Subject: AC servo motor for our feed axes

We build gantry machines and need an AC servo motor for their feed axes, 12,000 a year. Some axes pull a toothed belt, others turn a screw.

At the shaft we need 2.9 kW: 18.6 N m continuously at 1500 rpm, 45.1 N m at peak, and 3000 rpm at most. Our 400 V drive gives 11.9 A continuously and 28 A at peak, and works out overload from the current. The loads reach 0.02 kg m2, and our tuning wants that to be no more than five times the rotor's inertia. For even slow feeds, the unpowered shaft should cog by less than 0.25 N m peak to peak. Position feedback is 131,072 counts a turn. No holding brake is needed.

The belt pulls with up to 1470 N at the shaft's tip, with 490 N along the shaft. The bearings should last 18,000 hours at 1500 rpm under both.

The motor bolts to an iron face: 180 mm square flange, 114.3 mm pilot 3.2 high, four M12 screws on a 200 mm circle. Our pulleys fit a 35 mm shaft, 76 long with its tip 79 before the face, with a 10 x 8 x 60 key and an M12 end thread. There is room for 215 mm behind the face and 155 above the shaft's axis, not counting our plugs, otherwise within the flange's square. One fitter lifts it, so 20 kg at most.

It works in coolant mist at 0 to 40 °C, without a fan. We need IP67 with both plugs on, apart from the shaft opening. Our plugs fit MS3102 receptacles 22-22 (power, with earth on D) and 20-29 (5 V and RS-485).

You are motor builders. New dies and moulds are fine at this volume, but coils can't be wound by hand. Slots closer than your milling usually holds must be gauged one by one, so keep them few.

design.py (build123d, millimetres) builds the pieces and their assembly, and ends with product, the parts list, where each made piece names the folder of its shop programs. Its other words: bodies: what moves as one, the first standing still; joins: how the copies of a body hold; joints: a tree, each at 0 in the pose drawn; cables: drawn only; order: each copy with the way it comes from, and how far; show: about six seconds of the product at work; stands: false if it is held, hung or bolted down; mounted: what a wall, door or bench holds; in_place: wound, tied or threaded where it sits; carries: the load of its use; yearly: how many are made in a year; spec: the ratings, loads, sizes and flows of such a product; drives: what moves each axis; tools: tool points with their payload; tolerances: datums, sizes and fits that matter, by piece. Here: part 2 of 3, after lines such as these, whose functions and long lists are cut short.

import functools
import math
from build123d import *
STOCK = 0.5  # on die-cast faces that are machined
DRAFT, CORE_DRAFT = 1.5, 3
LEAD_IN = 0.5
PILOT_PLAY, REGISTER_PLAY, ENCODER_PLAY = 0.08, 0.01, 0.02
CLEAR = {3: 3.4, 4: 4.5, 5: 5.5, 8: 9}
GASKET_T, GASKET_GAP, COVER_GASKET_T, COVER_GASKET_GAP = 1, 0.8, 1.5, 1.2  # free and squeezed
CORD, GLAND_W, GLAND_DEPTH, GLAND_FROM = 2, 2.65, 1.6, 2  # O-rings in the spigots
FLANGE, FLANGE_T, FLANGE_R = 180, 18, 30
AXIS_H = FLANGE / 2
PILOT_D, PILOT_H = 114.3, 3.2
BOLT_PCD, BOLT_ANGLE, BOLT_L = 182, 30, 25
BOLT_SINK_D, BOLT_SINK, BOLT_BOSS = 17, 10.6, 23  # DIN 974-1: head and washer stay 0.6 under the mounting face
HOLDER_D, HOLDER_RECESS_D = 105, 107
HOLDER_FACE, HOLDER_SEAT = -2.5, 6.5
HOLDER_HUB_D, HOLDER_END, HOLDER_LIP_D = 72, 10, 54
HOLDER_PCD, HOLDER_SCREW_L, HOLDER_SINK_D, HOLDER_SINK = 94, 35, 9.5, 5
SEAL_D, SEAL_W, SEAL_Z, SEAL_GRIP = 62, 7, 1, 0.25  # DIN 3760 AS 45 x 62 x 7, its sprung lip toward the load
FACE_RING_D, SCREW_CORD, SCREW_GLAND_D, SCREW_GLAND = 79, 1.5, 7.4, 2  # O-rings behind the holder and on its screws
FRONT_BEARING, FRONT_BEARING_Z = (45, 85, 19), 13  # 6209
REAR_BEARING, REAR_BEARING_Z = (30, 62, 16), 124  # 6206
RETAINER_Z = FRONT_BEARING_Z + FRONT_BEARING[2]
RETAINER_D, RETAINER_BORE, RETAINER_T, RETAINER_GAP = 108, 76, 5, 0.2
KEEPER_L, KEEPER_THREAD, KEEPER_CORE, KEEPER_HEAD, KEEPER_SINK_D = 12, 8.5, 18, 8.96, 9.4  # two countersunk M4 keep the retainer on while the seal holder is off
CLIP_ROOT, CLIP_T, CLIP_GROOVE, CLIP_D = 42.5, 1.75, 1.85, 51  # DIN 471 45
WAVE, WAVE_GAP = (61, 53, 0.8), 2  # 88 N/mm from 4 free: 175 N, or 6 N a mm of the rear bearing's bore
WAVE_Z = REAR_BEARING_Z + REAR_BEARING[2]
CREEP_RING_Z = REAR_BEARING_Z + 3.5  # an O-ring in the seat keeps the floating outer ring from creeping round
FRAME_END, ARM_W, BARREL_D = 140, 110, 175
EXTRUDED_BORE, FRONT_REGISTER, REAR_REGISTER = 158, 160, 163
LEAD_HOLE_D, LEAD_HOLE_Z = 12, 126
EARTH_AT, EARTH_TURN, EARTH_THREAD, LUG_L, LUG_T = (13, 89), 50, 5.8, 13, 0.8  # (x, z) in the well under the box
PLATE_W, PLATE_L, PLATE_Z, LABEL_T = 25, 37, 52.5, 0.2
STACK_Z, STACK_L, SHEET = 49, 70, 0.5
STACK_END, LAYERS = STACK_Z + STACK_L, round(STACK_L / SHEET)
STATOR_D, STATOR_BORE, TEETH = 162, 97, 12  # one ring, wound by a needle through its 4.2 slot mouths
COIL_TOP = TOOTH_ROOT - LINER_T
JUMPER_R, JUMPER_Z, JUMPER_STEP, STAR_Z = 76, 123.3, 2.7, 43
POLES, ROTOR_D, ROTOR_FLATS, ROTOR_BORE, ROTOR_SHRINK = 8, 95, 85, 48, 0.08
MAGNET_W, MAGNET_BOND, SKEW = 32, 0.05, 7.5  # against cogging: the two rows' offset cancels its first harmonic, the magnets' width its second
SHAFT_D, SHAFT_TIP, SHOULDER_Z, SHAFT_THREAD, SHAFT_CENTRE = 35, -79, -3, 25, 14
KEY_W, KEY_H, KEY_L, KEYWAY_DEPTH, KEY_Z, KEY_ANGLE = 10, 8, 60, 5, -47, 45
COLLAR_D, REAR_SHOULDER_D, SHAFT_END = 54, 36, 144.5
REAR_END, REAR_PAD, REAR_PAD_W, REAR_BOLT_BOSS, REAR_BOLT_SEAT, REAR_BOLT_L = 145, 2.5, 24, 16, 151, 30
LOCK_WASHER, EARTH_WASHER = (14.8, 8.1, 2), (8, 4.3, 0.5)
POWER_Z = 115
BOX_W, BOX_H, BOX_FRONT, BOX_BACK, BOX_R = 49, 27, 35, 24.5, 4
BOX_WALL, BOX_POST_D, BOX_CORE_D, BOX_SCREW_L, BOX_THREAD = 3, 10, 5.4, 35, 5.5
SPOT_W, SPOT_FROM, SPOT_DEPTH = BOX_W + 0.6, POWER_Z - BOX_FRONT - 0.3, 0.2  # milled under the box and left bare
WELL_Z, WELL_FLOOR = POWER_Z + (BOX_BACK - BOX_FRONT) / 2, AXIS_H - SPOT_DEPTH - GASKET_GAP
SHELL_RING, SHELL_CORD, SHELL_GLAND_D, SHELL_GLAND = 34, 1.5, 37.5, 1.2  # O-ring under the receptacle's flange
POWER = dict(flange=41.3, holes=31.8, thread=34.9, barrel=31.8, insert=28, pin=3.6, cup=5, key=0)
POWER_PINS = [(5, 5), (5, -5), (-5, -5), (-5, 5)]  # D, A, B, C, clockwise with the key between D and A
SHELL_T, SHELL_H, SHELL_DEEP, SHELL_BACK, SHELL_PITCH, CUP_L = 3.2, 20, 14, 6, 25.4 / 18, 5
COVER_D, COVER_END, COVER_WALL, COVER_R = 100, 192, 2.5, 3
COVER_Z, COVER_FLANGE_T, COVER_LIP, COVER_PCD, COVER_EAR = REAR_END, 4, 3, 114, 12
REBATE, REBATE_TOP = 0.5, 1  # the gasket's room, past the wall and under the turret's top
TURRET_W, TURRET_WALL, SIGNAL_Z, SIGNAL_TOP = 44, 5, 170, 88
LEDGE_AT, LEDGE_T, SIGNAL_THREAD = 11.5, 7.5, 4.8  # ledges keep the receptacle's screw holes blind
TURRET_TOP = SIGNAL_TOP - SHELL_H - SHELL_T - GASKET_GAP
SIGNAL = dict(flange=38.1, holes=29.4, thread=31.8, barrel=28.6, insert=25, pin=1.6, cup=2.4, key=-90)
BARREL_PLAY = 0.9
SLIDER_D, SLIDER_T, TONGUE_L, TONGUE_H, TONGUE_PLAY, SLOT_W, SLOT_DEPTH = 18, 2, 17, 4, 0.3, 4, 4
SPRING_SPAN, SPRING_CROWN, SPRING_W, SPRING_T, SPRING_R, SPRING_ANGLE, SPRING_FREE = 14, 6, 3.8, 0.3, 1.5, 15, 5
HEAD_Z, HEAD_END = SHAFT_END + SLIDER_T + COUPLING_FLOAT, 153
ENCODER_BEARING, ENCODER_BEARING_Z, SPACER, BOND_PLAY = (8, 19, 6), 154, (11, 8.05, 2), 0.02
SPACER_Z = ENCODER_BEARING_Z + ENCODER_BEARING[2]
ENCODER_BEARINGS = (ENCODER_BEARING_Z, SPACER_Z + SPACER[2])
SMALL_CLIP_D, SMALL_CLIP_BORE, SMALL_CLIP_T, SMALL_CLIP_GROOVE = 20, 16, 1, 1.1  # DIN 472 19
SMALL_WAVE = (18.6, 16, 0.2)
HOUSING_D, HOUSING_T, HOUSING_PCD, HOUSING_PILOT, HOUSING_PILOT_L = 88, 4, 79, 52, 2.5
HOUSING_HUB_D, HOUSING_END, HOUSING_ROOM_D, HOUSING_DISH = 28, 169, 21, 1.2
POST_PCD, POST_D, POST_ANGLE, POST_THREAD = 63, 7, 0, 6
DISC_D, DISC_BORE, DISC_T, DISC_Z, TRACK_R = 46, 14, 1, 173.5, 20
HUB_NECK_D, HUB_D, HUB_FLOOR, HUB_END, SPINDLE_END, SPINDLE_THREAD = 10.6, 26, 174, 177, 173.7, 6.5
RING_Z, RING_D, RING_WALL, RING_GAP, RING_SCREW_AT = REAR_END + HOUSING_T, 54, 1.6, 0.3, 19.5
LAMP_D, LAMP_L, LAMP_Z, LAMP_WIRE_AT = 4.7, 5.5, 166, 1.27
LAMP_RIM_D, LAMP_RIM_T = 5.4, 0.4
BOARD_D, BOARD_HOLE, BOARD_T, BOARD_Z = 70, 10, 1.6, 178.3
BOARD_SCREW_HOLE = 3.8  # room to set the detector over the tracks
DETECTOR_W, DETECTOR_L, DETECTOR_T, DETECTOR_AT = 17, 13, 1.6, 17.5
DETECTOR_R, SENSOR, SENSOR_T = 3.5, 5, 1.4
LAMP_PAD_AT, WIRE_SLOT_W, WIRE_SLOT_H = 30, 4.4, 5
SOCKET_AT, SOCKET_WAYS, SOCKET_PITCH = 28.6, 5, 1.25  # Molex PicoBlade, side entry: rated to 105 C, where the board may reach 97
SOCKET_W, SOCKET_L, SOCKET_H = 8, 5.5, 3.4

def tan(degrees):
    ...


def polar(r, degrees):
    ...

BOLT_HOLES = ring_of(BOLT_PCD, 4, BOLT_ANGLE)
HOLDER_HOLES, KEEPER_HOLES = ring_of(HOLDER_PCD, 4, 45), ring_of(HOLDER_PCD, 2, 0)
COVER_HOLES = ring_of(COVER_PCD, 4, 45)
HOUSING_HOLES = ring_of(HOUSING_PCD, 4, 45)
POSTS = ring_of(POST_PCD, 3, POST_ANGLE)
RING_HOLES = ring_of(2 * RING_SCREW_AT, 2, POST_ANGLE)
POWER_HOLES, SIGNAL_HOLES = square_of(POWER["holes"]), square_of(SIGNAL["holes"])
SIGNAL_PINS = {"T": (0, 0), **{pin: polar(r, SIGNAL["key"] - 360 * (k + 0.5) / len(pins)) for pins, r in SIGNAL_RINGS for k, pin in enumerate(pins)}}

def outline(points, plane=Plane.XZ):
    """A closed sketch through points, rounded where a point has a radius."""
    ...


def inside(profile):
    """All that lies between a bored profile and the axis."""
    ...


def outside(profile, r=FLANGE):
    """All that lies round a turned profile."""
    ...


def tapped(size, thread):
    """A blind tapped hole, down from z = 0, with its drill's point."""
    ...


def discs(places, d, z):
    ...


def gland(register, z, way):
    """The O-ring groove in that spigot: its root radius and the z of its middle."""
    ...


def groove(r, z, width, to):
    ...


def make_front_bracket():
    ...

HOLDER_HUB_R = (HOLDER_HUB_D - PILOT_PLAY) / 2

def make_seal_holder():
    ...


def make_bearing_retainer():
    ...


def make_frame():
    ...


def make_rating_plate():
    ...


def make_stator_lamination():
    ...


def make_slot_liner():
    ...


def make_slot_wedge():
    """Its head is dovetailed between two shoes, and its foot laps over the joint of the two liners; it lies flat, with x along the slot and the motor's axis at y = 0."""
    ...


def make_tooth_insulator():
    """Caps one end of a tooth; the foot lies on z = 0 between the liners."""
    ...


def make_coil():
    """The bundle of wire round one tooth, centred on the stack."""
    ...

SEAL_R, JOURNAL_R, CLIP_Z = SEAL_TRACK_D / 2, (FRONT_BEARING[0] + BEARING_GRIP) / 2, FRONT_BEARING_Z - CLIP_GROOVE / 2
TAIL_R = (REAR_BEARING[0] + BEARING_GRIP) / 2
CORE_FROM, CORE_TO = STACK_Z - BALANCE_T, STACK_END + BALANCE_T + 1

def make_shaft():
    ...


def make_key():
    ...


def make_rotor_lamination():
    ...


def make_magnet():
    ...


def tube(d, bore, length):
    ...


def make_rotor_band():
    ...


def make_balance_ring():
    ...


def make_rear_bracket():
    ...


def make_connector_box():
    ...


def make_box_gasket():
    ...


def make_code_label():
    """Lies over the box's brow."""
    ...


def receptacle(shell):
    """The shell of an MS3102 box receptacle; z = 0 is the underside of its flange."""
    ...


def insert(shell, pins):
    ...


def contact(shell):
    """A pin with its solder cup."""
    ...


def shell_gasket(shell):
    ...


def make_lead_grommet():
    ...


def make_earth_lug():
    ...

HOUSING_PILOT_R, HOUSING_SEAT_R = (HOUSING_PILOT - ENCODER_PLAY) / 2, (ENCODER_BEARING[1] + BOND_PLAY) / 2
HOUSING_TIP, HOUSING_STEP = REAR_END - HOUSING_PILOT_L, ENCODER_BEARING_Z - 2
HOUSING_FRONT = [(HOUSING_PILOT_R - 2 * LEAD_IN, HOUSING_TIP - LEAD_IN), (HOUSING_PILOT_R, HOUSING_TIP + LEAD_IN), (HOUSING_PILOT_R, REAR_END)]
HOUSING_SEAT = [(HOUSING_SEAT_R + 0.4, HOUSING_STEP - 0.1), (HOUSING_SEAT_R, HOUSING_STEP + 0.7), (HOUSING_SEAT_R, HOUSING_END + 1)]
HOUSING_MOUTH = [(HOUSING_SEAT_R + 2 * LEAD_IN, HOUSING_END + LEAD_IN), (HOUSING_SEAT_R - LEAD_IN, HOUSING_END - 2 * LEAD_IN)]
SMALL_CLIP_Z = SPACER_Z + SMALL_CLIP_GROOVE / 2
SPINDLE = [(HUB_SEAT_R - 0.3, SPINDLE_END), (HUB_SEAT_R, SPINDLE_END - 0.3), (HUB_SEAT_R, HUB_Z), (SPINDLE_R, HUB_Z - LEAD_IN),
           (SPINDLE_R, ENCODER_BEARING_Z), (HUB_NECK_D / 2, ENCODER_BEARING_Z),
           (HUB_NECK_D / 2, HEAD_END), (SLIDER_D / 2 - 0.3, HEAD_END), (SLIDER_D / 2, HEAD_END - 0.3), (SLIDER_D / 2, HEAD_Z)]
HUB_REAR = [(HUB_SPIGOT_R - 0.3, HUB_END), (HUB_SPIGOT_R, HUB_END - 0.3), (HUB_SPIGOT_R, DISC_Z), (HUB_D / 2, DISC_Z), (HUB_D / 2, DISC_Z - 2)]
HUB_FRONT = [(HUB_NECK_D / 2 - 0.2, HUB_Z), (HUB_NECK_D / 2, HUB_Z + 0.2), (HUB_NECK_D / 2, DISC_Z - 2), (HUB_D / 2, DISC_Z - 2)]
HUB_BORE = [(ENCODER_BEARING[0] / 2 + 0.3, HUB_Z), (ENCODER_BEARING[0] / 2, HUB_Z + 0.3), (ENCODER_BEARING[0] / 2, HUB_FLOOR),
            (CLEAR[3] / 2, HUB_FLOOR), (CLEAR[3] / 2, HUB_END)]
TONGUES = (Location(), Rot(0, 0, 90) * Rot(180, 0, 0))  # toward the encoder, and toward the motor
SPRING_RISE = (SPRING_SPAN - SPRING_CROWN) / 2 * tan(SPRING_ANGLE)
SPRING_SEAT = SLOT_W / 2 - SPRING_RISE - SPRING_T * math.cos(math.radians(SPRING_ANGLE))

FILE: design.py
@functools.cache
def encoder_housing_casting():
    face, tip, end, rim = REAR_END - STOCK, HOUSING_TIP, HOUSING_END, HOUSING_D / 2
    pilot, hub, room, seat = HOUSING_PILOT_R + STOCK, HOUSING_HUB_D / 2, HOUSING_ROOM_D / 2, HOUSING_SEAT_R - STOCK
    dish, dish_floor = TAIL_R + 1, REAR_END + HOUSING_DISH  # clears the end of the motor's shaft
    with BuildPart() as casting:
        revolve(outline([(seat - 0.5, HOUSING_STEP), (room - 0.3, HOUSING_STEP, 0.2), (room, dish_floor, 0.8), (dish, dish_floor, 0.8), (dish + HOUSING_DISH, REAR_END),
                         (pilot - 3.2, REAR_END, 0.8), (pilot - 3, tip), (pilot, tip), (pilot + 0.2, face), (rim, face), (rim - 0.2, RING_Z, 0.8),
                         (hub + 0.5, RING_Z, 0.8), (hub, end), (seat + 0.2, end)]), Axis.Z)
        extrude(discs(POSTS, POST_D + 1.5, RING_Z), amount=BOARD_Z + STOCK - RING_Z, taper=2)
    return casting.part


def make_encoder_housing():
    with BuildPart() as housing:
        add(encoder_housing_casting())
        split(bisect_by=Plane.XY.offset(BOARD_Z), keep=Keep.BOTTOM)
        for turned in (outside(HOUSING_FRONT), inside(HOUSING_SEAT), inside(HOUSING_MOUTH), groove(0, SMALL_CLIP_Z, SMALL_CLIP_GROOVE, SMALL_CLIP_D / 2)):
            revolve(turned, Axis.Z, mode=Mode.SUBTRACT)
        with Locations(*HOUSING_HOLES):
            Hole(CLEAR[4] / 2, FLANGE)
        with Locations(*RING_HOLES):
            Hole(3 / 2, FLANGE)  # M3
        with Locations(*[(x, y, BOARD_Z) for x, y in POSTS]):
            add(tapped(3, POST_THREAD), mode=Mode.SUBTRACT)
    return housing.part


def make_encoder_shaft():
    with BuildPart() as shaft:
        revolve(inside(SPINDLE), Axis.Z)
        with Locations((0, 0, SPINDLE_END)):
            add(tapped(3, SPINDLE_THREAD), mode=Mode.SUBTRACT)
        with Locations((0, 0, HEAD_Z)):
            Box(2 * SLIDER_D, SLOT_W, 2 * SLOT_DEPTH, mode=Mode.SUBTRACT)
        chamfer(shaft.edges().group_by(Axis.Z)[0].filter_by(Axis.X), LEAD_IN)
    return shaft.part


def make_coupling_slider():
    """The middle of an Oldham coupling: a tongue on each face, square to each other, each with one flat flank and a pocket for its spring in the other."""
    with BuildPart(mode=Mode.PRIVATE) as tongue:
        with BuildSketch(Plane.XY.offset(SLIDER_T / 2)):
            with Locations((0, -TONGUE_PLAY / 2)):
                RectangleRounded(TONGUE_L, SLOT_W - TONGUE_PLAY, 0.3)
        extrude(amount=TONGUE_H)
        chamfer(tongue.edges().group_by(Axis.Z)[-1], 0.25)
        with BuildSketch(Plane.XY.offset(SLIDER_T / 2)):
            with Locations((0, SPRING_SEAT)):
                Rectangle(SPRING_SPAN + 0.4, SLOT_W, align=(Align.CENTER, Align.MIN))
        extrude(amount=TONGUE_H, mode=Mode.SUBTRACT)
    with BuildPart() as slider:
        Cylinder(SLIDER_D / 2, SLIDER_T)
        with Locations(*TONGUES):
            add(tongue.part)
    return slider.part


def make_coupling_spring():
    """As fitted: its crown bears on the slot's flank at z = 0, and its two ends in the tongue's pocket."""
    with BuildPart() as spring:
        with BuildSketch(Plane.XZ):
            with BuildLine():
                FilletPolyline((-SPRING_SPAN / 2, SPRING_RISE), (-SPRING_CROWN / 2, 0), (SPRING_CROWN / 2, 0), (SPRING_SPAN / 2, SPRING_RISE), radius=SPRING_R + SPRING_T)
                offset(amount=SPRING_T, side=Side.LEFT)
            make_face()
        extrude(amount=SPRING_W / 2, both=True)
    return spring.part


def make_disc_hub():
    with BuildPart() as hub:
        revolve(outline(HUB_FRONT + HUB_REAR[-2::-1] + HUB_BORE[::-1]), Axis.Z)
    return hub.part


def make_code_disc():
    return tube(DISC_D, DISC_BORE, DISC_T)


def make_dust_ring():
    """Closes the room round the disc and holds the light source under its track; z = 0 lies on the housing."""
    high, r, seat = BOARD_Z - RING_GAP - RING_Z, RING_D / 2, LAMP_Z - RING_Z
    lean = high * tan(1)
    with BuildPart() as ring:
        revolve(outline([(HOUSING_HUB_D / 2 + 1.5, 0), (r - lean, 0, 0.8), (r, high), (r - RING_WALL, high), (r - RING_WALL - lean, RING_WALL, 0.8),
                         (HOUSING_HUB_D / 2 + 1.5, RING_WALL)]), Axis.Z)
        # the tower is open below for the lamp, which goes in up to its rim, and slotted for its wires
        with BuildPart():
            with BuildSketch(Plane.XY.offset(RING_WALL / 2)):
                with Locations((0, -TRACK_R - LAMP_D)):
                    SlotCenterToCenter(2 * LAMP_D, LAMP_D + 2 * RING_WALL + 0.6, rotation=90)
            extrude(amount=seat + LAMP_L + 1 - RING_WALL / 2, taper=1)
            Cylinder(r - RING_WALL / 2, 2 * high, mode=Mode.INTERSECT)
        for d, deep in ((LAMP_RIM_D + 0.2, seat + LAMP_RIM_T), (LAMP_D + 0.1, seat + LAMP_L + 0.2)):
            extrude(discs([(0, -TRACK_R)], d + 2 * deep * tan(0.5), 0), amount=deep, taper=0.5, mode=Mode.SUBTRACT)
        with BuildSketch():
            with Locations((0, -r)):
                Rectangle(WIRE_SLOT_W, 2 * (r - TRACK_R))
        extrude(amount=WIRE_SLOT_H, taper=CORE_DRAFT, mode=Mode.SUBTRACT)
        with Locations((0, -TRACK_R)):
            Hole(LAMP_D / 2 - 0.5)
        with Locations(*RING_HOLES):
            Hole(CLEAR[3] / 2)
    return ring.part


def make_light_source():
    """An infrared LED with a collimating lens, in a TO-18 can."""
    with BuildPart() as lamp:
        revolve(outline([(0, 0), (LAMP_RIM_D / 2, 0), (LAMP_RIM_D / 2, LAMP_RIM_T), (LAMP_D / 2, LAMP_RIM_T), (LAMP_D / 2, LAMP_L, 0.3), (0, LAMP_L)]), Axis.Z)
        extrude(discs([(LAMP_WIRE_AT, 0), (-LAMP_WIRE_AT, 0)], 0.5, 0), amount=-3)
    return lamp.part


def make_processing_board():
    with BuildPart() as board:
        with BuildSketch():
            Circle(BOARD_D / 2)
            Circle(BOARD_HOLE / 2, mode=Mode.SUBTRACT)
            with Locations(*POSTS):
                Circle(BOARD_SCREW_HOLE / 2, mode=Mode.SUBTRACT)
        extrude(amount=BOARD_T)
    return board.part


def make_detector_board():
    with BuildPart() as board:
        with BuildSketch():
            RectangleRounded(DETECTOR_W, DETECTOR_L, DETECTOR_R)
        extrude(amount=DETECTOR_T)
    return board.part


def make_photodiode_array():
    with BuildPart() as chip:
        Box(SENSOR, SENSOR, SENSOR_T, align=(Align.CENTER, Align.CENTER, Align.MIN))
    return chip.part


def make_board_socket():
    """Opens toward +y."""
    with BuildPart() as socket:
        Box(SOCKET_W, SOCKET_L, SOCKET_H, align=(Align.CENTER, Align.MIN, Align.MIN))
        with Locations((0, SOCKET_L, SOCKET_H / 2)):
            Box(SOCKET_W - 1, 10, SOCKET_H - 1, mode=Mode.SUBTRACT)
        with Locations((0, SOCKET_L, SOCKET_H)):  # keyway
            Box(4.2, 10, 2, mode=Mode.SUBTRACT)
    return socket.part


def make_board_plug():
    with BuildPart() as plug:
        with Locations((0, SOCKET_L - 5, SOCKET_H / 2)):
            Box(SOCKET_W - 0.96, 7, SOCKET_H - 1, align=(Align.CENTER, Align.MIN, Align.CENTER))
        with Locations((0, SOCKET_L - 5, SOCKET_H - 0.5)):  # key
            Box(4, 7, 1, align=(Align.CENTER, Align.MIN, Align.CENTER))
    return plug.part


def cover_section(grow, top, z):
    """The cover's outline, grown by so much, with its turret up to top."""
    with BuildSketch(Plane.XY.offset(z)) as section:
        Circle(COVER_D / 2 + grow)
        with Locations((0, top / 2)):
            Rectangle(TURRET_W + 2 * grow, top)
        fillet(section.vertices().filter_by(lambda v: abs(v.Y - top) < 0.01), max(COVER_R + 1.5 + grow, 2.5))
        fillet(section.vertices().filter_by(lambda v: 1 < v.Y < COVER_D / 2 + grow), COVER_R + 1.5 - grow)
    return section.sketch


def cover_flange(z):
    with BuildSketch(Plane.XY.offset(z)) as flange:
        add(cover_section(COVER_LIP, TURRET_TOP + COVER_LIP, 0))
        with PolarLocations(COVER_PCD / 2 - COVER_EAR / 2, 4, 45):
            SlotCenterToCenter(COVER_EAR, COVER_EAR)
        fillet(flange.vertices().filter_by(lambda v: abs(math.hypot(v.X, v.Y) - COVER_D / 2 - COVER_LIP) < 0.01 and abs(abs(v.X) - abs(v.Y)) < COVER_EAR), 2)
    return flange.sketch


@functools.cache
def encoder_cover_casting():
    face, deep = COVER_Z - STOCK, COVER_END - COVER_Z + STOCK
    with BuildPart() as casting:
        extrude(cover_section(0, TURRET_TOP + STOCK + deep * tan(DRAFT), face), amount=deep, taper=DRAFT)
        fillet(casting.edges().group_by(Axis.Z)[-1], COVER_R)
        extrude(cover_flange(face), amount=COVER_FLANGE_T + STOCK, taper=CORE_DRAFT)
        with BuildPart(mode=Mode.SUBTRACT) as room:
            extrude(cover_section(-COVER_WALL, TURRET_TOP - TURRET_WALL + 1, face), amount=deep - COVER_WALL, taper=DRAFT)
            fillet(room.edges().group_by(Axis.Z)[-1], 1)
            with BuildSketch(Plane.XY.offset(COVER_Z + COVER_FLANGE_T)):
                with Locations(*[(side * (LEDGE_AT + TURRET_W / 4), TURRET_TOP) for side in (1, -1)]):
                    RectangleRounded(TURRET_W / 2, 2 * LEDGE_T, 1.5)
            extrude(amount=deep, taper=-DRAFT, mode=Mode.SUBTRACT)
        extrude(cover_section(REBATE, TURRET_TOP - REBATE_TOP, face), amount=STOCK + COVER_GASKET_GAP, taper=CORE_DRAFT, mode=Mode.SUBTRACT)
    return casting.part


def on_turret(x, z):
    return Location((x, TURRET_TOP, z), (-90, 0, 0))


def make_encoder_cover():
    with BuildPart() as cover:
        add(encoder_cover_casting())
        split(bisect_by=Plane.XY.offset(COVER_Z), keep=Keep.TOP)
        split(bisect_by=Plane.XZ.offset(-TURRET_TOP), keep=Keep.TOP)
        with Locations(*COVER_HOLES):
            Hole(CLEAR[4] / 2, 2 * FLANGE)
        with Locations(on_turret(0, SIGNAL_Z)):
            Hole((SIGNAL["barrel"] + BARREL_PLAY) / 2, 2 * TURRET_WALL)
        with Locations(*[on_turret(x, SIGNAL_Z + z) for x, z in SIGNAL_HOLES]):
            add(tapped(3, SIGNAL_THREAD), mode=Mode.SUBTRACT)
    return cover.part


def make_cover_gasket():
    with BuildPart() as gasket:
        with BuildSketch():
            add(cover_section(REBATE - 0.25, TURRET_TOP - REBATE_TOP - 0.25, 0))
            add(cover_section(-COVER_WALL, TURRET_TOP - TURRET_WALL + 1, 0), mode=Mode.SUBTRACT)
        extrude(amount=COVER_GASKET_T)
    return gasket.part


# ---------------------------------------------------------------- standard parts

def screw(size, length, head, high, edge):
    with BuildPart() as part:
        revolve(inside([(size * 0.4, -length), (size / 2, size * 0.1 - length), (size / 2, 0), (head / 2, 0), (head / 2, high, edge)]), Axis.Z)
    return part.part


@functools.cache
def cap_screw(size, length):
    head, key = {3: (5.5, 2.5), 4: (7, 3), 5: (8.5, 4), 8: (13, 6)}[size]
    with BuildPart() as part:
        add(screw(size, length, head, size, size / 10))
        with BuildSketch(Plane.XY.offset(size)):
            RegularPolygon(key / 2, 6, major_radius=False)
        extrude(amount=-0.55 * size, mode=Mode.SUBTRACT)
    return part.part


@functools.cache
def pan_screw(size, length):
    head, high = {3: (5.6, 2.4), 4: (8, 3.1)}[size]
    with BuildPart() as part:
        add(screw(size, length, head, high, 0.55 * high))
        with BuildSketch(Plane.XY.offset(high)):
            with PolarLocations(0, 2, angular_range=180):
                Rectangle(size, size / 4)
        extrude(amount=-0.55 * high, mode=Mode.SUBTRACT)
    return part.part


@functools.cache
def sunk_screw(size, length):
    """z = 0 is the top of its head."""
    with BuildPart() as part:
        revolve(inside([(size * 0.4, -length), (size / 2, size * 0.1 - length), (size / 2, (size - KEEPER_HEAD) / 2), (KEEPER_HEAD / 2, 0)]), Axis.Z)
        with BuildSketch():
            RegularPolygon(2.5 / 2, 6, major_radius=False)
        extrude(amount=-0.45 * size, mode=Mode.SUBTRACT)
    return part.part


def ball_track(bore, d, width, play):
    with BuildSketch(Plane.XZ) as track:
        with Locations(((bore + d) / 4, width / 2)):
            Circle(0.15 * (d - bore) + play)
    return track.sketch


def inner_ring(bore, d, width):
    r, land, edge = bore / 2, bore / 2 + 0.16 * (d - bore), width / 18
    with BuildPart() as ring:
        revolve(outline([(r, 0, edge), (land, 0), (land, width), (r, width, edge)]), Axis.Z)
        revolve(ball_track(bore, d, width, 0.02), Axis.Z, mode=Mode.SUBTRACT)
    return ring.part


def outer_ring(bore, d, width):
    r, land, lip, edge = d / 2, d / 2 - 0.14 * (d - bore), bore / 2 + 0.16 * (d - bore) + 0.1, width / 18
    with BuildPart() as ring:
        revolve(outline([(lip, edge), (land, edge), (land, 0), (r, 0, edge), (r, width, edge), (land, width), (land, width - edge), (lip, width - edge)]), Axis.Z)
        revolve(ball_track(bore, d, width, 0), Axis.Z)
    return ring.part


def circlip(d, bore, t, lug_r):
    with BuildPart() as clip:
        with BuildSketch():
            Circle(d / 2)
            Circle(bore / 2, mode=Mode.SUBTRACT)
            with Locations((lug_r, 2 * t), (lug_r, -2 * t)):
                Circle(1.2 * t)
                Circle(0.6 * t, mode=Mode.SUBTRACT)
            Rectangle(d, t, align=(Align.MIN, Align.CENTER), mode=Mode.SUBTRACT)
        extrude(amount=t)
    return clip.part


def wave_washer(d, bore, t, gap):
    rise = (gap - t) / 2 + t / 5
    rims = [Edge.make_spline([(*polar(rim / 2, a), (gap - t) / 2 + rise * math.cos(math.radians(3 * a))) for a in range(0, 360, 10)], periodic=True)
            for rim in (bore, d)]
    with BuildPart() as washer:
        add(Solid.extrude(Face.make_surface_from_curves(*rims), (0, 0, t)))
    return washer.part


def make_shaft_seal():
    """Its back with the dust lip lies on z = 0; the sprung lip and its garter look toward +z."""
    r, out = SEAL_R, (SEAL_D + SEAL_GRIP) / 2
    with BuildPart() as seal:
        revolve(outline([(r - 0.15, 0), (out, 0, 0.5), (out, SEAL_W, 0.5), (out - 1.8, SEAL_W), (out - 1.8, 2), (r + 3, 2), (r + 2.4, SEAL_W - 1),
                         (r + 0.8, SEAL_W - 1), (r - 0.3, SEAL_W - 2.2), (r + 1.2, 1.6)]), Axis.Z)
        with Locations((0, 0, SEAL_W - 2.4)):
            Torus(r + 2.9, 0.8)
    return seal.part


def o_ring(middle, cord=CORD):
    with BuildPart() as ring:
        Torus(middle / 2, cord / 2)
    return ring.part


# ---------------------------------------------------------------- places

MOTOR = Location(Plane((0, 0, AXIS_H), x_dir=(-1, 0, 0), z_dir=(0, 1, 0)))
FLIP = Rot(180, 0, 0)
SUNK = (GASKET_T - GASKET_GAP) / 2
BOX_FOOT, BOX_FLOOR = 2 * AXIS_H - SPOT_DEPTH, AXIS_H + WELL_FLOOR
POWER_SEAT = Pos(0, POWER_Z, BOX_FOOT + BOX_H)
SIGNAL_SEAT = Pos(0, SIGNAL_Z, AXIS_H + TURRET_TOP + GASKET_GAP)
EARTH_SEAT = Location((-EARTH_AT[0], EARTH_AT[1], BOX_FLOOR), EARTH_TURN)
TOOTH_ANGLES = [90 - 360 * k / TEETH for k in range(TEETH)]
SLOT_ANGLES = [a - 180 / TEETH for a in TOOTH_ANGLES]
MID_STACK, MID_COUPLING = STACK_Z + STACK_L / 2, (SHAFT_END + HEAD_Z) / 2


def at(z, turn=0, xy=(0, 0)):
    return MOTOR * Location((*xy, z), turn)


def turning(z, turn=0):
    return at(z, KEY_ANGLE + turn)


if __name__ == "__main__":
    stator_lamination, rotor_lamination = make_stator_lamination(), make_rotor_lamination()
    liner, wedge, insulator, coil = make_slot_liner(), make_slot_wedge(), make_tooth_insulator(), make_coil()
    magnet, balance_ring = make_magnet(), make_balance_ring()
    power_pin, signal_pin, lock_washer = contact(POWER), contact(SIGNAL), tube(*LOCK_WASHER)
    coupling_spring, screw_ring = make_coupling_spring(), o_ring((5 + SCREW_GLAND_D) / 2, SCREW_CORD)
    small_inner, small_outer = inner_ring(*ENCODER_BEARING), outer_ring(*ENCODER_BEARING)
    assembly = Compound(children=[
        at(0) * make_frame(),  # Frame-1
        at(0) * make_front_bracket(),  # Front bracket-1
        at(0) * make_seal_holder(),  # Seal holder-1
        at(SEAL_Z + SEAL_W) * FLIP * make_shaft_seal(),  # Shaft seal-1
        at(RETAINER_Z) * make_bearing_retainer(),  # Bearing retainer-1
        *[at(RETAINER_Z + RETAINER_T - (KEEPER_SINK_D - KEEPER_HEAD) / 2, 0, p) * sunk_screw(4, KEEPER_L) for p in KEEPER_HOLES],  # Keeper screw, thread lock
        *[at(HOLDER_FACE + HOLDER_SINK, 0, p) * FLIP * cap_screw(5, HOLDER_SCREW_L) for p in HOLDER_HOLES],  # Retainer screw, thread lock
        at(HOLDER_SEAT + GLAND_DEPTH / 2) * o_ring(FACE_RING_D),  # Holder O-ring-1
        *[at(HOLDER_SEAT + SCREW_GLAND / 2, 0, p) * screw_ring for p in HOLDER_HOLES],  # Screw O-ring
        *[at(BOLT_SINK - LOCK_WASHER[2], 0, p) * FLIP * cap_screw(8, BOLT_L) for p in BOLT_HOLES],  # Flange screw
        at(gland(FRONT_REGISTER, FLANGE_T, 1)[1]) * o_ring(FRONT_REGISTER - GLAND_DEPTH),  # Front O-ring-1
        at(FRONT_BEARING_Z) * outer_ring(*FRONT_BEARING),  # Front bearing outer ring-1
        at(FRONT_BEARING_Z) * inner_ring(*FRONT_BEARING),  # Front bearing inner ring-1
        at(FRONT_BEARING_Z - CLIP_T) * circlip(CLIP_D, CLIP_ROOT, CLIP_T, CLIP_D / 2),  # Shaft circlip-1
        *[at(STACK_Z + k * SHEET) * stator_lamination for k in range(LAYERS)],  # Stator lamination
        *[at(MID_STACK, a) * side * liner for a in TOOTH_ANGLES for side in (Location(), FLIP)],  # Slot liner
        *[at(MID_STACK, a + 90) * Rot(0, 90, 0) * wedge for a in SLOT_ANGLES],  # Slot wedge
        *[at(z, a) * side * insulator for a in TOOTH_ANGLES for z, side in ((STACK_Z, FLIP), (STACK_END, Location()))],  # Tooth insulator
        *[at(MID_STACK, a) * coil for a in TOOTH_ANGLES],  # Stator coil
        turning(0) * make_shaft(),  # Shaft-1
        turning(KEY_Z) * Pos(SHAFT_D / 2 - KEYWAY_DEPTH, 0, 0) * make_key(),  # Key-1
        *[turning(STACK_Z + k * SHEET, SKEW * (2 * k >= LAYERS)) * rotor_lamination for k in range(LAYERS)],  # Rotor lamination
        *[turning(STACK_Z + row * STACK_L / 2, SKEW * row + 360 * k / POLES) * magnet for row in (0, 1) for k in range(POLES)],  # Rotor magnet
        *[at(z) * balance_ring for z in (CORE_FROM, STACK_END)],  # Balance ring
        at(STACK_Z) * make_rotor_band(),  # Rotor band-1
        at(REAR_BEARING_Z) * outer_ring(*REAR_BEARING),  # Rear bearing outer ring-1
        at(REAR_BEARING_Z) * inner_ring(*REAR_BEARING),  # Rear bearing inner ring-1
        at(WAVE_Z) * wave_washer(*WAVE, WAVE_GAP),  # Wave washer-1
        at(0) * make_rear_bracket(),  # Rear bracket-1
        at(CREEP_RING_Z) * o_ring(REAR_BEARING[1] + GLAND_DEPTH),  # Bearing O-ring-1
        at(gland(REAR_REGISTER, FRAME_END, -1)[1]) * o_ring(REAR_REGISTER - GLAND_DEPTH),  # Rear O-ring-1
        *[at(z, 0, p) * lock_washer for z in (BOLT_SINK - LOCK_WASHER[2], REAR_BOLT_SEAT) for p in BOLT_HOLES],  # Lock washer
        *[at(REAR_BOLT_SEAT + LOCK_WASHER[2], 0, p) * cap_screw(8, REAR_BOLT_L) for p in BOLT_HOLES],  # Rear bolt
        Pos(0, LEAD_HOLE_Z, BOX_FLOOR) * make_lead_grommet(),  # Lead grommet-1
        EARTH_SEAT * make_earth_lug(),  # Earth lug-1
        EARTH_SEAT * Pos(0, 0, LUG_T) * tube(*EARTH_WASHER),  # Earth washer-1
        EARTH_SEAT * Pos(0, 0, LUG_T + EARTH_WASHER[2]) * pan_screw(4, 6),  # Earth screw-1
        Pos(0, POWER_Z, BOX_FLOOR - SUNK) * make_box_gasket(),  # Box gasket-1
        Pos(0, POWER_Z, BOX_FOOT) * make_connector_box(),  # Connector box-1
        POWER_SEAT * Pos(0, 0, -SHELL_GLAND / 2) * o_ring(SHELL_RING + SHELL_CORD, SHELL_CORD),  # Power O-ring-1
        POWER_SEAT * receptacle(POWER),  # Power receptacle-1
        POWER_SEAT * insert(POWER, POWER_PINS),  # Power insert-1
        *[POWER_SEAT * Pos(p) * power_pin for p in POWER_PINS],  # Power pin
        *[POWER_SEAT * Pos(*p, SHELL_T) * pan_screw(3, BOX_SCREW_L) for p in POWER_HOLES],  # Box screw, thread lock
        Pos(0, PLATE_Z, 2 * AXIS_H) * make_rating_plate(),  # Rating plate-1
        Pos(0, POWER_Z, BOX_FOOT) * make_code_label(),  # Code label-1
        turning(MID_COUPLING) * make_coupling_slider(),  # Coupling slider-1
        *[turning(MID_COUPLING) * side * Location((0, SLOT_W / 2, (SLIDER_T - SPRING_W) / 2 + TONGUE_H), (90, 0, 0)) * coupling_spring for side in TONGUES],  # Coupling spring
        at(0) * make_encoder_housing(),  # Encoder housing-1
        *[at(RING_Z, 0, p) * cap_screw(4, 10) for p in HOUSING_HOLES],  # Encoder screw, thread lock
        turning(0) * make_encoder_shaft(),  # Encoder shaft-1
        *[at(z) * small_outer for z in ENCODER_BEARINGS],  # Encoder bearing outer ring
        *[at(z) * small_inner for z in ENCODER_BEARINGS],  # Encoder bearing inner ring
        at(SPACER_Z) * tube(*SPACER),  # Bearing spacer-1
        at(SPACER_Z + SMALL_CLIP_T) * wave_washer(*SMALL_WAVE, SPACER[2] - SMALL_CLIP_T),  # Encoder wave washer-1
        at(SPACER_Z) * circlip(SMALL_CLIP_D, SMALL_CLIP_BORE, SMALL_CLIP_T, SMALL_CLIP_BORE / 2 - 0.3),  # Encoder circlip-1
        at(0) * make_disc_hub(),  # Disc hub-1
        at(DISC_Z) * make_code_disc(),  # Code disc-1
        turning(HUB_END) * cap_screw(3, 8),  # Disc screw, thread lock-1
        at(RING_Z) * make_dust_ring(),  # Dust ring-1
        *[at(RING_Z + RING_WALL, 0, p) * pan_screw(3, 5) for p in RING_HOLES],  # Ring screw, thread lock
        at(LAMP_Z, 0, (0, -TRACK_R)) * make_light_source(),  # Light source-1
        at(BOARD_Z) * make_processing_board(),  # Processing board-1
        at(BOARD_Z, 0, (0, -DETECTOR_AT)) * FLIP * make_detector_board(),  # Detector board-1
        at(BOARD_Z - DETECTOR_T, 0, (0, -TRACK_R)) * FLIP * make_photodiode_array(),  # Photodiode array-1
        at(BOARD_Z + BOARD_T, 0, (0, SOCKET_AT)) * make_board_socket(),  # Board socket-1
        at(BOARD_Z + BOARD_T, 0, (0, SOCKET_AT)) * make_board_plug(),  # Board plug-1
        *[at(BOARD_Z + BOARD_T, 0, p) * pan_screw(3, 6) for p in POSTS],  # Board screw, thread lock
        at(REAR_END - (COVER_GASKET_T - COVER_GASKET_GAP) / 2) * make_cover_gasket(),  # Cover gasket-1
        at(0) * make_encoder_cover(),  # Encoder cover-1
        *[at(COVER_Z + COVER_FLANGE_T, 0, p) * cap_screw(4, 10) for p in COVER_HOLES],  # Cover screw, thread lock
        SIGNAL_SEAT * Pos(0, 0, SUNK - GASKET_T) * shell_gasket(SIGNAL),  # Signal gasket-1
        SIGNAL_SEAT * receptacle(SIGNAL),  # Signal receptacle-1
        SIGNAL_SEAT * insert(SIGNAL, SIGNAL_PINS.values()),  # Signal insert-1
        *[SIGNAL_SEAT * Pos(p) * signal_pin for p in SIGNAL_PINS.values()],  # Signal pin
        *[SIGNAL_SEAT * Pos(*p, SHELL_T) * pan_screw(3, 8) for p in SIGNAL_HOLES],  # Receptacle screw, thread lock
    ])


# ---------------------------------------------------------------- wiring

FRONT, REAR, UP, DOWN = [0, -1, 0], [0, 1, 0], [0, 0, 1], [0, 0, -1]
WINDING_D, LEAD_D, SIGNAL_D, LAMP_WIRE_D = 2.1, 2.3, 0.7, 0.7  # the encoder's wires are insulated in ETFE
COIL_END_AT, JUMPER_TURN = 1.5, 7  # a coil's two ends from the tooth's middle; the angle that a jumper takes to turn
LEVELS, STAR = [*(JUMPER_Z + k * JUMPER_STEP for k in range(3)), STAR_Z], 3  # one for each phase at the rear, and the star ring at the front
LOOP_H, EARTH_LOOP_AT, SIGNAL_LOOP_R, SIGNAL_LOOP_L = 8.5, 11, 39.5, 12


def spot(x, y, z):
    """A point of the motor's own frame, in the product's."""
    return [-x, z, AXIS_H + y]


def radial(degrees):
    x, y = polar(1, degrees)
    return [-x, 0, y]


def wire(d, colour, points):
    return {"d": d, "finish": f"{colour} plastic", "through": [["stator", list(p), list(way)] for p, way in points]}


def coil_end(k, side, level):
    """Where a wire leaves coil k; side is 1 on its anticlockwise flank."""
    end = Rot(0, 0, TOOTH_ANGLES[k]) * Pos(COIL_TOP, side * COIL_END_AT, LEVELS[level])
    return spot(*end.position)

def round_yoke(start, end, level, r=JUMPER_R):
    """Points behind the coil supports, from one angle to another."""
    count, way = math.ceil(abs(end - start) / 20), math.copysign(90, end - start)
    angles = [start + (end - start) * k / count for k in range(count + 1)]
    return [(spot(*polar(r, a), LEVELS[level]), radial(a + way)) for a in angles]


def jumper(first, second, level, colour):
    """A sleeved link that joins the starts of two coils, or at the front their ends."""
    a, b = TOOTH_ANGLES[first], TOOTH_ANGLES[second]
    return wire(WINDING_D, colour, [(coil_end(first, -1, level), radial(a)), *round_yoke(a - JUMPER_TURN, b + JUMPER_TURN, level),
                                    (coil_end(second, 1, level), radial(b + 180))])


def cup(seat, pin):
    return list((seat * Pos(*pin, -SHELL_BACK - CUP_L)).position)


def in_box(x, y, high):
    return [x, POWER_Z + y, BOX_FLOOR + high]


def phase_lead(phase, colour, pin, sweep):
    """From the first coil of a phase through the grommet, and so many degrees round the box as slack for soldering, to its pin."""
    a, z, way = TOOTH_ANGLES[phase], LEVELS[phase], math.copysign(1, sweep)
    along = round_yoke(a + JUMPER_TURN + 0.5, 90 - JUMPER_TURN - 0.5, phase) if phase else []
    bush = [(spot(-COIL_END_AT * (not phase), AXIS_H - depth, z), UP) for depth in (5, 0)]
    loop = [(in_box(*polar(z - POWER_Z, 90 + turn), LOOP_H), [*polar(1, 90 + turn + 90 * way), 0]) for turn in (way * 55, sweep / 2, sweep - way * 70)]
    return wire(LEAD_D, colour, [(coil_end(phase, 1, phase), radial(a)), *along, *bush, *loop, (cup(POWER_SEAT, pin), UP)])


def earth_lead():
    """Loops over the floor of the box, under the phases."""
    loop = [(in_box(EARTH_LOOP_AT + x, y, 2.5), [*polar(1, turn + 90), 0]) for turn in (-90, 0, 90) for x, y in [polar(3 * LEAD_D, turn)]]
    return wire(LEAD_D, "green", [((EARTH_SEAT * Pos(LUG_L, 0, 2.2)).position, [*polar(1, EARTH_TURN), 0]), *loop,
                                  (in_box(5, 5.5, 8), UP), (cup(POWER_SEAT, POWER_PINS[0]), UP)])


def signal_wire(way, colour, pin):
    """With a loop beside the board, long enough to lift the cover clear and reach the plug."""
    out, r = BOARD_Z + BOARD_T + SOCKET_H / 2, SIGNAL_LOOP_R + way * 1.1 * SIGNAL_D
    back = out - SIGNAL_LOOP_L
    start = spot(SOCKET_PITCH * ((SOCKET_WAYS - 1) / 2 - way), SOCKET_AT + SOCKET_L + 2, out)
    loop = [*[(spot(*polar(r, a), out), radial(a - 90)) for a in (75, 55, 35)], (spot(*polar(r, 27), (out + back) / 2), FRONT),
            *[(spot(*polar(r, a), back), radial(a + 90)) for a in (35, 52, 68)]]
    return wire(SIGNAL_D, colour, [(start, UP), *loop, (cup(SIGNAL_SEAT, SIGNAL_PINS[pin]), UP)])


def lamp_wire(x, colour):
    low = RING_Z + WIRE_SLOT_H / 2
    return wire(LAMP_WIRE_D, colour, [(spot(x, -TRACK_R, LAMP_Z - 3), FRONT), (spot(x, -TRACK_R, low + 3), FRONT), (spot(x, -TRACK_R - 3, low), DOWN),
                                      (spot(x, 3 - LAMP_PAD_AT, low), DOWN), (spot(x, -LAMP_PAD_AT, low + 3), REAR), (spot(x, -LAMP_PAD_AT, BOARD_Z), REAR)])


def copies(name, count):
    return [f"{name}-{k + 1}" for k in range(count)]


PHASES = ("red", "white", "blue")
stator_stack, rotor_stack = copies("Stator lamination", LAYERS), copies("Rotor lamination", LAYERS)
liners, wedges = copies("Slot liner", 2 * TEETH), copies("Slot wedge", TEETH)
insulators, coils = copies("Tooth insulator", 2 * TEETH), copies("Stator coil", TEETH)
magnets = copies("Rotor magnet", 2 * POLES)


def put(names, way, travel):
    return {"put": [names] if isinstance(names, str) else names, "from": way, "travel": travel}


def made(folder, material, finish, **more):
    return {"folder": folder, "material": material, "finish": finish, **more}


def bought(name, material, finish, **more):
    return {"bought": name, "material": material, "finish": finish, **more}


def fit(r, z, size, **more):
    return {"at": [0, r, z], "size": size, **more}


def level(r, z):
    """A face among the lengths that set the coupling's float, the preload and the disc's gap."""
    return {"at": [0, r, z], "place": LENGTH_BAND}


def drawing(datums, *features):
    return {"general": "ISO 2768-mK", "datums": datums, "features": list(features)}


LENGTH_BAND, SPIGOT_LANDS = 0.05, (GLAND_FROM / 2, GLAND_FROM + GLAND_W + 1)
RADIAL_LOAD, AXIAL_LOAD, RATED_TORQUE, PEAK_TORQUE, TOP_RPM = 1470, 490, 18.6, 45.1, 3000
BLACK, DIE_CAST, LAMINATION = "#2b2a2c paint", "aluminium A380", "electrical steel M400-50A"
POWER_UNIT = "MS3102A22-22P power receptacle, 4 pins, 46 A 500 V, conductive black zinc-nickel shell"
SIGNAL_UNIT = "MS3102A20-29P signal receptacle, 17 pins"
# Both bearings lie behind the shaft seal; their own seals don't rub, which keeps shaft and encoder cool
FRONT_BEARING_UNIT = "deep-groove ball bearing 6209-2RZ, 45 x 85 x 19, non-contact seals, dynamic load rating 35.1 kN"
REAR_BEARING_UNIT = "deep-groove ball bearing 6206-2RZ, 30 x 62 x 16, non-contact seals"

product = {
    "name": "AC servo motor, 2.9 kW",
    "yearly": 12000,
    "pieces": {
        "Frame": made("frame", "aluminium 6063-T6", BLACK),
        "Front bracket": made("front_bracket", DIE_CAST, "aluminium", inside=BLACK),  # painted black all over but for its machined faces
        "Seal holder": made("seal_holder", DIE_CAST, "aluminium"),
        "Bearing retainer": made("bearing_retainer", "structural steel S355", "zinc steel"),
        "Rear bracket": made("rear_bracket", DIE_CAST, BLACK),
        "Stator lamination": made("stator_lamination", LAMINATION, "steel"),
        "Slot liner": made("slot_liner", "PET", "#e8dcb8 plastic"),
        "Slot wedge": made("slot_wedge", "PBT-GF30 V0", "#ece8dc plastic"),
        "Tooth insulator": made("tooth_insulator", "PBT-GF30 V0", "#ece8dc plastic"),
        "Shaft": made("shaft", "steel C45", "steel"),
        "Rotor lamination": made("rotor_lamination", LAMINATION, "steel"),
        "Balance ring": made("balance_ring", "stainless steel 304", "stainless steel"),
        "Connector box": made("connector_box", DIE_CAST, BLACK),
        "Box gasket": made("box_gasket", "rubber NBR", "black rubber"),
        "Rating plate": made("rating_plate", "PET", "#e6e2de plastic"),
        "Code label": made("code_label", "PET", "#e6e2de plastic"),
        "Coupling slider": made("coupling_slider", "PBT-GF30 V0", "white plastic"),
        "Coupling spring": made("coupling_spring", "stainless spring steel 301", "stainless steel", flexible=True),
        "Encoder housing": made("encoder_housing", DIE_CAST, "aluminium"),
        "Encoder shaft": made("encoder_shaft", "stainless steel 303", "stainless steel"),
        "Disc hub": made("disc_hub", "stainless steel 303", "stainless steel"),
        "Dust ring": made("dust_ring", "PBT-GF30 V0", "black plastic"),
        "Processing board": made("processing_board", "FR4", "green plastic"),
        "Detector board": made("detector_board", "FR4", "green plastic"),
        "Cover gasket": made("cover_gasket", "rubber NBR", "black rubber"),
        "Encoder cover": made("encoder_cover", DIE_CAST, BLACK),
        "Stator coil": bought("enamelled copper winding wire 0.8 mm, grade 2, class H, 144 turns", "copper", "copper", grams=132),
        "Rotor magnet": bought(f"NdFeB N38SH segment magnet 35 x {MAGNET_W} x 5, nickel plated", "NdFeB", "nickel", grams=34),
        "Rotor band": bought("aramid banding tape in epoxy, 0.25 mm", "aramid", "#c9a23a plastic", grams=7),
        "Key": bought("parallel key DIN 6885 A 10 x 8 x 60", "steel C45", "steel"),
        "Front bearing outer ring": bought(FRONT_BEARING_UNIT, "bearing steel 100Cr6", "steel", grams=290),
        "Front bearing inner ring": bought(FRONT_BEARING_UNIT, "bearing steel 100Cr6", "steel", grams=130),
        "Rear bearing outer ring": bought(REAR_BEARING_UNIT, "bearing steel 100Cr6", "steel", grams=140),
        "Rear bearing inner ring": bought(REAR_BEARING_UNIT, "bearing steel 100Cr6", "steel", grams=60),
        "Encoder bearing outer ring": {"bought": "BEARING 698"},
        "Encoder bearing inner ring": {"bought": "BEARING 698"},
        "Bearing spacer": bought("inner-ring spacer 8 x 11 x 2, ground", "stainless steel 303", "stainless steel"),
        "Shaft circlip": bought("circlip DIN 471 45 x 1.75", "spring steel", "blackened steel", flexible=True),
        "Encoder circlip": bought("circlip DIN 472 19 x 1", "spring steel", "blackened steel", flexible=True),
        "Wave washer": bought("bearing preload wave washer 61 x 53 x 0.8, 4 free, 175 N at 2", "spring steel", "blackened steel", flexible=True),
        "Encoder wave washer": bought("bearing preload wave washer 18.6 x 16 x 0.2, 1.7 free, 11 N at 1", "spring steel", "blackened steel", flexible=True),
        "Shaft seal": bought("shaft seal DIN 3760 AS 45 x 62 x 7, greased between its lips", "rubber FKM", "#3a2a22 rubber", grams=18),
        "Front O-ring": {"bought": "ORING 156x2", "material": "rubber NBR"},
        "Rear O-ring": {"bought": "ORING 159x2", "material": "rubber NBR"},
        "Holder O-ring": {"bought": f"ORING {FACE_RING_D - CORD}x{CORD}", "material": "rubber NBR"},
        "Screw O-ring": {"bought": f"ORING 5x{SCREW_CORD}", "material": "rubber NBR"},
        "Bearing O-ring": {"bought": f"ORING {REAR_BEARING[1]}x{CORD}", "material": "rubber NBR"},
        "Power O-ring": {"bought": f"ORING {SHELL_RING}x{SHELL_CORD}", "material": "rubber NBR"},
        "Lead grommet": bought("lead bush 12 x 10", "rubber NBR", "black rubber"),
        "Earth lug": bought("crimp ring terminal M4, 2.5 mm2", "copper", "tin"),
        "Earth washer": bought("toothed lock washer DIN 6797 A M4", "spring steel", "zinc steel"),
        "Power receptacle": bought(POWER_UNIT, "aluminium", "#35302f paint", grams=26),
        "Power insert": bought(POWER_UNIT, "rubber CR", "black rubber", grams=13),
        "Power pin": bought(POWER_UNIT, "brass", "silver", grams=4),
        "Signal receptacle": bought(SIGNAL_UNIT, "aluminium", "#35302f paint", grams=23),
        "Signal insert": bought(SIGNAL_UNIT, "rubber CR", "black rubber", grams=10),
        "Signal pin": bought(SIGNAL_UNIT, "brass", "silver", grams=0.7),
        "Signal gasket": bought("flange gasket for shell 20", "rubber NBR", "black rubber"),
        "Code disc": bought("glass code disc 46 x 14 x 1, 1024 lines, index and three pole tracks", "glass", "clear", grams=4),
        "Light source": bought("infrared LED 850 nm 20 mA with collimating lens, TO-18, rated to 105 C", "steel", "gold", grams=0.4),
        "Photodiode array": bought("photodiode array with amplifiers for sine, cosine, index and pole tracks, optoQFN 5 x 5, rated to 105 C", "epoxy", "#30284a plastic", grams=0.1),
        "Board socket": bought("Molex PicoBlade header 53048-0510, 5 ways, rated to 105 C", "PA6", "#ece8dc plastic", grams=0.2),
        "Board plug": bought("Molex PicoBlade plug 51021-0500, keyed, rated to 105 C", "PA6", "white plastic", grams=0.1),
        "Flange screw": {"bought": f"ISO4762 M8x{BOLT_L}", "finish": "blackened steel"},
        "Rear bolt": {"bought": f"ISO4762 M8x{REAR_BOLT_L}", "finish": "blackened steel"},
        "Lock washer": bought("spring washer DIN 127 M8", "spring steel", "blackened steel"),
        "Retainer screw, thread lock": {"bought": f"ISO4762 M5x{HOLDER_SCREW_L}", "finish": "blackened steel"},
        "Keeper screw, thread lock": {"bought": f"ISO10642 M4x{KEEPER_L}"},
        "Encoder screw, thread lock": {"bought": "ISO4762 M4x10"},
        "Cover screw, thread lock": {"bought": "ISO4762 M4x10", "finish": "blackened steel"},
        "Disc screw, thread lock": {"bought": "ISO4762 M3x8"},
        "Earth screw": {"bought": "ISO7045 M4x6"},
        "Box screw, thread lock": {"bought": f"ISO7045 M3x{BOX_SCREW_L}", "finish": "blackened steel"},
        "Receptacle screw, thread lock": {"bought": "ISO7045 M3x8", "finish": "blackened steel"},
        "Ring screw, thread lock": {"bought": "ISO7045 M3x5"},
        "Board screw, thread lock": {"bought": "ISO7045 M3x6"},
    },
    # The coupling slider turns with the rotor, and also slides some hundredths on its greased tongues
    "bodies": {
        "stator": ["Frame-1"],
        "rotor": ["Shaft-1", "Key-1", *rotor_stack, *magnets, *copies("Balance ring", 2), "Rotor band-1", "Shaft circlip-1", "Front bearing inner ring-1",
                  "Rear bearing inner ring-1", "Coupling slider-1", *copies("Coupling spring", 2), "Encoder shaft-1", *copies("Encoder bearing inner ring", 2),
                  "Bearing spacer-1", "Disc hub-1", "Code disc-1", "Disc screw, thread lock-1"],
    },
    "joins": [
        # The laminations are baked together by their bonding varnish, and both stacks are shrunk in place, not pressed
        *[[a, b, "glue"] for stack in (stator_stack, rotor_stack) for a, b in zip(stack, stack[1:])],
        *[[sheet, "Frame-1", "press"] for sheet in stator_stack],
        *[[sheet, "Shaft-1", "press"] for sheet in rotor_stack + copies("Balance ring", 2)],
        # The wire's pull traps liners and insulators, and the impregnating varnish bonds them and the wedges to the stack
        *[[liner, coils[k // 2], "glue"] for k, liner in enumerate(liners)],
        *[[wedge, liner, "glue"] for wedge, liner in zip(wedges, liners[1::2])],
        *[[coils[k // 2], cap, "glue"] for k, cap in enumerate(insulators)],
        *[[cap, stator_stack[-(k % 2)], "glue"] for k, cap in enumerate(insulators)],
        # Each magnet is bonded to all the laminations under it
        *[[magnet, rotor_stack[LAYERS // 4 + k // POLES * LAYERS // 2], "glue"] for k, magnet in enumerate(magnets)],
        *[["Rotor band-1", magnet, "glue"] for magnet in magnets],
        # Each receptacle is sold as one piece, with its insert bonded in
        *[[held, f"{kind} insert-1", "press"] for kind, pins in (("Power", POWER_PINS), ("Signal", SIGNAL_PINS))
          for held in (f"{kind} receptacle-1", *copies(f"{kind} pin", len(pins)))],
        ["Key-1", "Shaft-1", "press"], ["Shaft seal-1", "Seal holder-1", "press"], ["Lead grommet-1", "Frame-1", "press"],
        ["Front bearing inner ring-1", "Shaft-1", "press"], ["Rear bearing inner ring-1", "Shaft-1", "press"], ["Shaft circlip-1", "Shaft-1", "snap"],
        *[[ring, "Encoder shaft-1", "press"] for ring in copies("Encoder bearing inner ring", 2)],
        *[[ring, "Encoder housing-1", "glue"] for ring in copies("Encoder bearing outer ring", 2)],  # retaining compound, cured under the washer's preload
        ["Disc hub-1", "Encoder shaft-1", "glue"],
        ["Encoder circlip-1", "Encoder housing-1", "snap"], ["Code disc-1", "Disc hub-1", "glue"], ["Light source-1", "Dust ring-1", "glue"],
        ["Detector board-1", "Processing board-1", "solder"], ["Photodiode array-1", "Detector board-1", "solder"],
        ["Board socket-1", "Processing board-1", "solder"],
        ["Board plug-1", "Board socket-1", "press"],  # held by its contacts and a friction latch, and pulled by hand
        ["Rating plate-1", "Frame-1", "glue"], ["Code label-1", "Connector box-1", "glue"],
    ],
    "joints": [{"name": "shaft", "type": "hinge", "on": "stator", "moves": "rotor", "at": [0, 0, AXIS_H], "axis": FRONT}],
    "drives": [{"joint": "shaft", "by": ["Stator coil-1", "Rotor magnet-1"], "rated": RATED_TORQUE, "peak": PEAK_TORQUE, "speed": 6 * TOP_RPM, "brake": False}],
    # Power: three-phase 400 V from the servo drive in its cabinet, 11.9 A rated and 28 A peak, on pins A, B, C (U, V, W) through 2 mm2 leads
    # to the coils, four in parallel a phase (3 A each), in star. Pin D earths the frame, and with it box and shell.
    # The cabinet's contactor and stop button cut this supply; there is no brake.
    # Signal: 5 V 0.1 A from the drive on pins H and G, the RS-485 pair on C and D, frame earth on J, through the keyed plug to the processing board.
    # That board feeds the light source (5 V, 20 mA) by two wires and the detector board (3.3 V, 10 mA) through its soldered pads,
    # which bring back the sine, cosine, index and pole tracks.
    "cables": [
        *[phase_lead(phase, *lead) for phase, lead in enumerate(zip(PHASES, POWER_PINS[1:], (225, -225, -315)))],
        *[jumper(k, k + 3, k % 3, PHASES[k % 3]) for k in range(TEETH - 3)],
        *[jumper(k, k + 1, STAR, "black") for k in range(TEETH - 1)],  # the ends of all coils meet in the star ring
        earth_lead(),
        *[signal_wire(way, colour, pin) for way, (colour, pin) in enumerate(zip(("red", "black", "blue", "white", "green"), "HGCDJ"))],
        lamp_wire(LAMP_WIRE_AT, "red"), lamp_wire(-LAMP_WIRE_AT, "black"),
    ],
    "order": [
        {"group": "wound stator", "steps": [
            *[put(sheet, REAR, 5) for sheet in stator_stack],
            *[put(liner, REAR, 80) for liner in liners],
            put(insulators[::2], FRONT, 20), put(insulators[1::2], REAR, 20),
            {"put": coils, "in_place": "wound"}, put(wedges, REAR, 100)]},  # then joined, laced and varnished, with the leads left long
        {"group": "rotor", "steps": [
            {"put": ["Shaft-1"]}, put("Balance ring-1", REAR, 100),
            *[put(sheet, REAR, 100) for sheet in rotor_stack],  # a fixture clocks the two half-stacks by their nibs, within 0.1 degree
            *[put(magnet, radial(KEY_ANGLE + SKEW * (k // POLES) + 360 * k / POLES), 10) for k, magnet in enumerate(magnets)],
            put("Balance ring-2", REAR, 30), {"put": ["Rotor band-1"], "in_place": "wound"},
            put(["Rear bearing outer ring-1", "Rear bearing inner ring-1"], REAR, 30)]},
        {"group": "flange", "steps": [
            {"put": ["Front bracket-1"]}, put(["Front bearing outer ring-1", "Front bearing inner ring-1"], REAR, 30),
            put("Bearing retainer-1", REAR, 15), put(copies("Keeper screw, thread lock", 2), REAR, 20),
            put("Front O-ring-1", REAR, 20), put("Holder O-ring-1", FRONT, 15), put(copies("Screw O-ring", 4), FRONT, 15)]},
        {"group": "front end", "steps": [
            {"put": ["@rotor"]}, put("@flange", FRONT, 125), put("Shaft circlip-1", FRONT, 100),  # a tube presses on the inner ring, through the bracket's bore
            {"group": "seal", "steps": [{"put": ["Seal holder-1"]}, put("Shaft seal-1", FRONT, 15)]},
            put("@seal", FRONT, 100),  # over a sleeve that covers the keyway and leads the lips onto their track
            put(copies("Retainer screw, thread lock", 4), FRONT, 45)]},
        # The stator's shrink widens the frame's ends: their registers and faces are finished after it, on a mandrel in the stator's bore, and before the grommet goes in
        {"put": ["Frame-1"]}, put("@wound stator", REAR, 120), put("Lead grommet-1", UP, 15),
        put("@front end", FRONT, 140), put(copies("Lock washer", 8)[:4], FRONT, 15), put(copies("Flange screw", 4), FRONT, 40),
        # Grease holds the springs in their pockets; the slider goes into the shaft's slot from the side, up its spring's ramp
        {"group": "coupling", "steps": [{"put": ["Coupling slider-1"]}, put("Coupling spring-1", REAR, 10), put("Coupling spring-2", FRONT, 10)]},
        put("@coupling", radial(KEY_ANGLE + 90), 30),
        {"group": "rear end", "steps": [{"put": ["Rear bracket-1"]}, put("Rear O-ring-1", FRONT, 20), put("Wave washer-1", FRONT, 25), put("Bearing O-ring-1", FRONT, 15)]},
        put("@rear end", REAR, 30), put(copies("Lock washer", 8)[4:], REAR, 10), put(copies("Rear bolt", 4), REAR, 40),
        put("Earth lug-1", UP, 10), put("Earth washer-1", UP, 10), put("Earth screw-1", UP, 15),
        # Each receptacle is soldered to its leads, which are drawn out through its hole, before it is set down
        put("Box gasket-1", UP, 10), put("Connector box-1", UP, 15), put("Power O-ring-1", UP, 10),
        put(["Power receptacle-1", "Power insert-1", *copies("Power pin", 4)], UP, 20), put(copies("Box screw, thread lock", 4), UP, 45),
        {"group": "encoder", "steps": [
            {"put": ["Encoder housing-1"]}, put("Encoder circlip-1", REAR, 15),
            {"group": "spindle", "steps": [{"put": ["Encoder shaft-1"]}, put(["Encoder bearing outer ring-1", "Encoder bearing inner ring-1"], REAR, 30),
                                           put("Bearing spacer-1", REAR, 20)]},
            put("@spindle", FRONT, 35), put("Encoder wave washer-1", REAR, 15), put(["Encoder bearing outer ring-2", "Encoder bearing inner ring-2"], REAR, 20),
            put("Disc hub-1", REAR, 15), put("Disc screw, thread lock-1", REAR, 15),
            {"group": "lamp", "steps": [{"put": ["Dust ring-1"]}, put("Light source-1", FRONT, 25)]}, put("@lamp", REAR, 35),
            put(copies("Ring screw, thread lock", 2), REAR, 35),
            # The spindle turns in its own bearings under a microscope while the disc is pushed until its track runs within 0.003 of centre (31 arc seconds); then UV light sets its glue
            put("Code disc-1", REAR, 10),
            {"group": "boards", "steps": [{"put": ["Processing board-1"]}, put("Board socket-1", REAR, 10), put("Detector board-1", FRONT, 10), put("Photodiode array-1", FRONT, 10)]},
            # The powered board is shifted on its posts until sine and cosine draw a circle and the index is clean; then its screws are tightened and the remaining errors stored
            put("@boards", REAR, 15), put(copies("Board screw, thread lock", 3), REAR, 15)]},
        put("@encoder", REAR, 20), put(copies("Encoder screw, thread lock", 4), REAR, 45), put("Board plug-1", UP, 10),
        {"group": "cover", "steps": [{"put": ["Encoder cover-1"]}, put("Cover gasket-1", FRONT, 10)]},
        put("@cover", REAR, 50), put(copies("Cover screw, thread lock", 4), REAR, 55), put("Signal gasket-1", UP, 10),
        put(["Signal receptacle-1", "Signal insert-1", *copies("Signal pin", len(SIGNAL_PINS))], UP, 20), put(copies("Receptacle screw, thread lock", 4), UP, 35),
        put("Rating plate-1", UP, 10), put("Code label-1", [0, -1, 1], 10), put("Key-1", [-1, 0, 1], 15),
    ],
    "show": [{"move": {"shaft": 90}, "seconds": 1}, {"move": {"shaft": -90}, "seconds": 1}, {"move": {"shaft": 1080}, "seconds": 3}, {"move": {"shaft": 720}, "seconds": 1.5}],
    "tools": [{"on": "Shaft-1", "at": [0, SHAFT_TIP, AXIS_H], "payload_kg": round(RADIAL_LOAD / 9.81)}],
    "carries": [{"on": ["Shaft-1"], "newtons": RADIAL_LOAD}],
    "tolerances": {
        "Front bracket": drawing([[0, FLANGE / 2 - 5, 0], [PILOT_D / 2, 0, -PILOT_H / 2]],
                                 fit(PILOT_D / 2, -PILOT_H / 2, [-0.025, 0]), fit(FRONT_BEARING[1] / 2, FRONT_BEARING_Z + 5, "H7", position=0.04, ra=0.8),
                                 *[fit((FRONT_REGISTER - REGISTER_PLAY) / 2, FLANGE_T + land, "js6") for land in SPIGOT_LANDS], fit(HOLDER_HUB_D / 2, HOLDER_END - 1, "H8"),
                                 level(FRONT_BEARING[1] / 2 - 2, FRONT_BEARING_Z), level(FLANGE / 2 - 2, FLANGE_T)),
        "Seal holder": drawing([[0, HOLDER_D / 2 - 3, HOLDER_SEAT], [0, HOLDER_HUB_R, HOLDER_SEAT + 1]],
                               fit(HOLDER_HUB_R, HOLDER_SEAT + 1, "js8"), fit(SEAL_D / 2, SEAL_Z + 3, "H8", position=0.05, ra=1.6)),
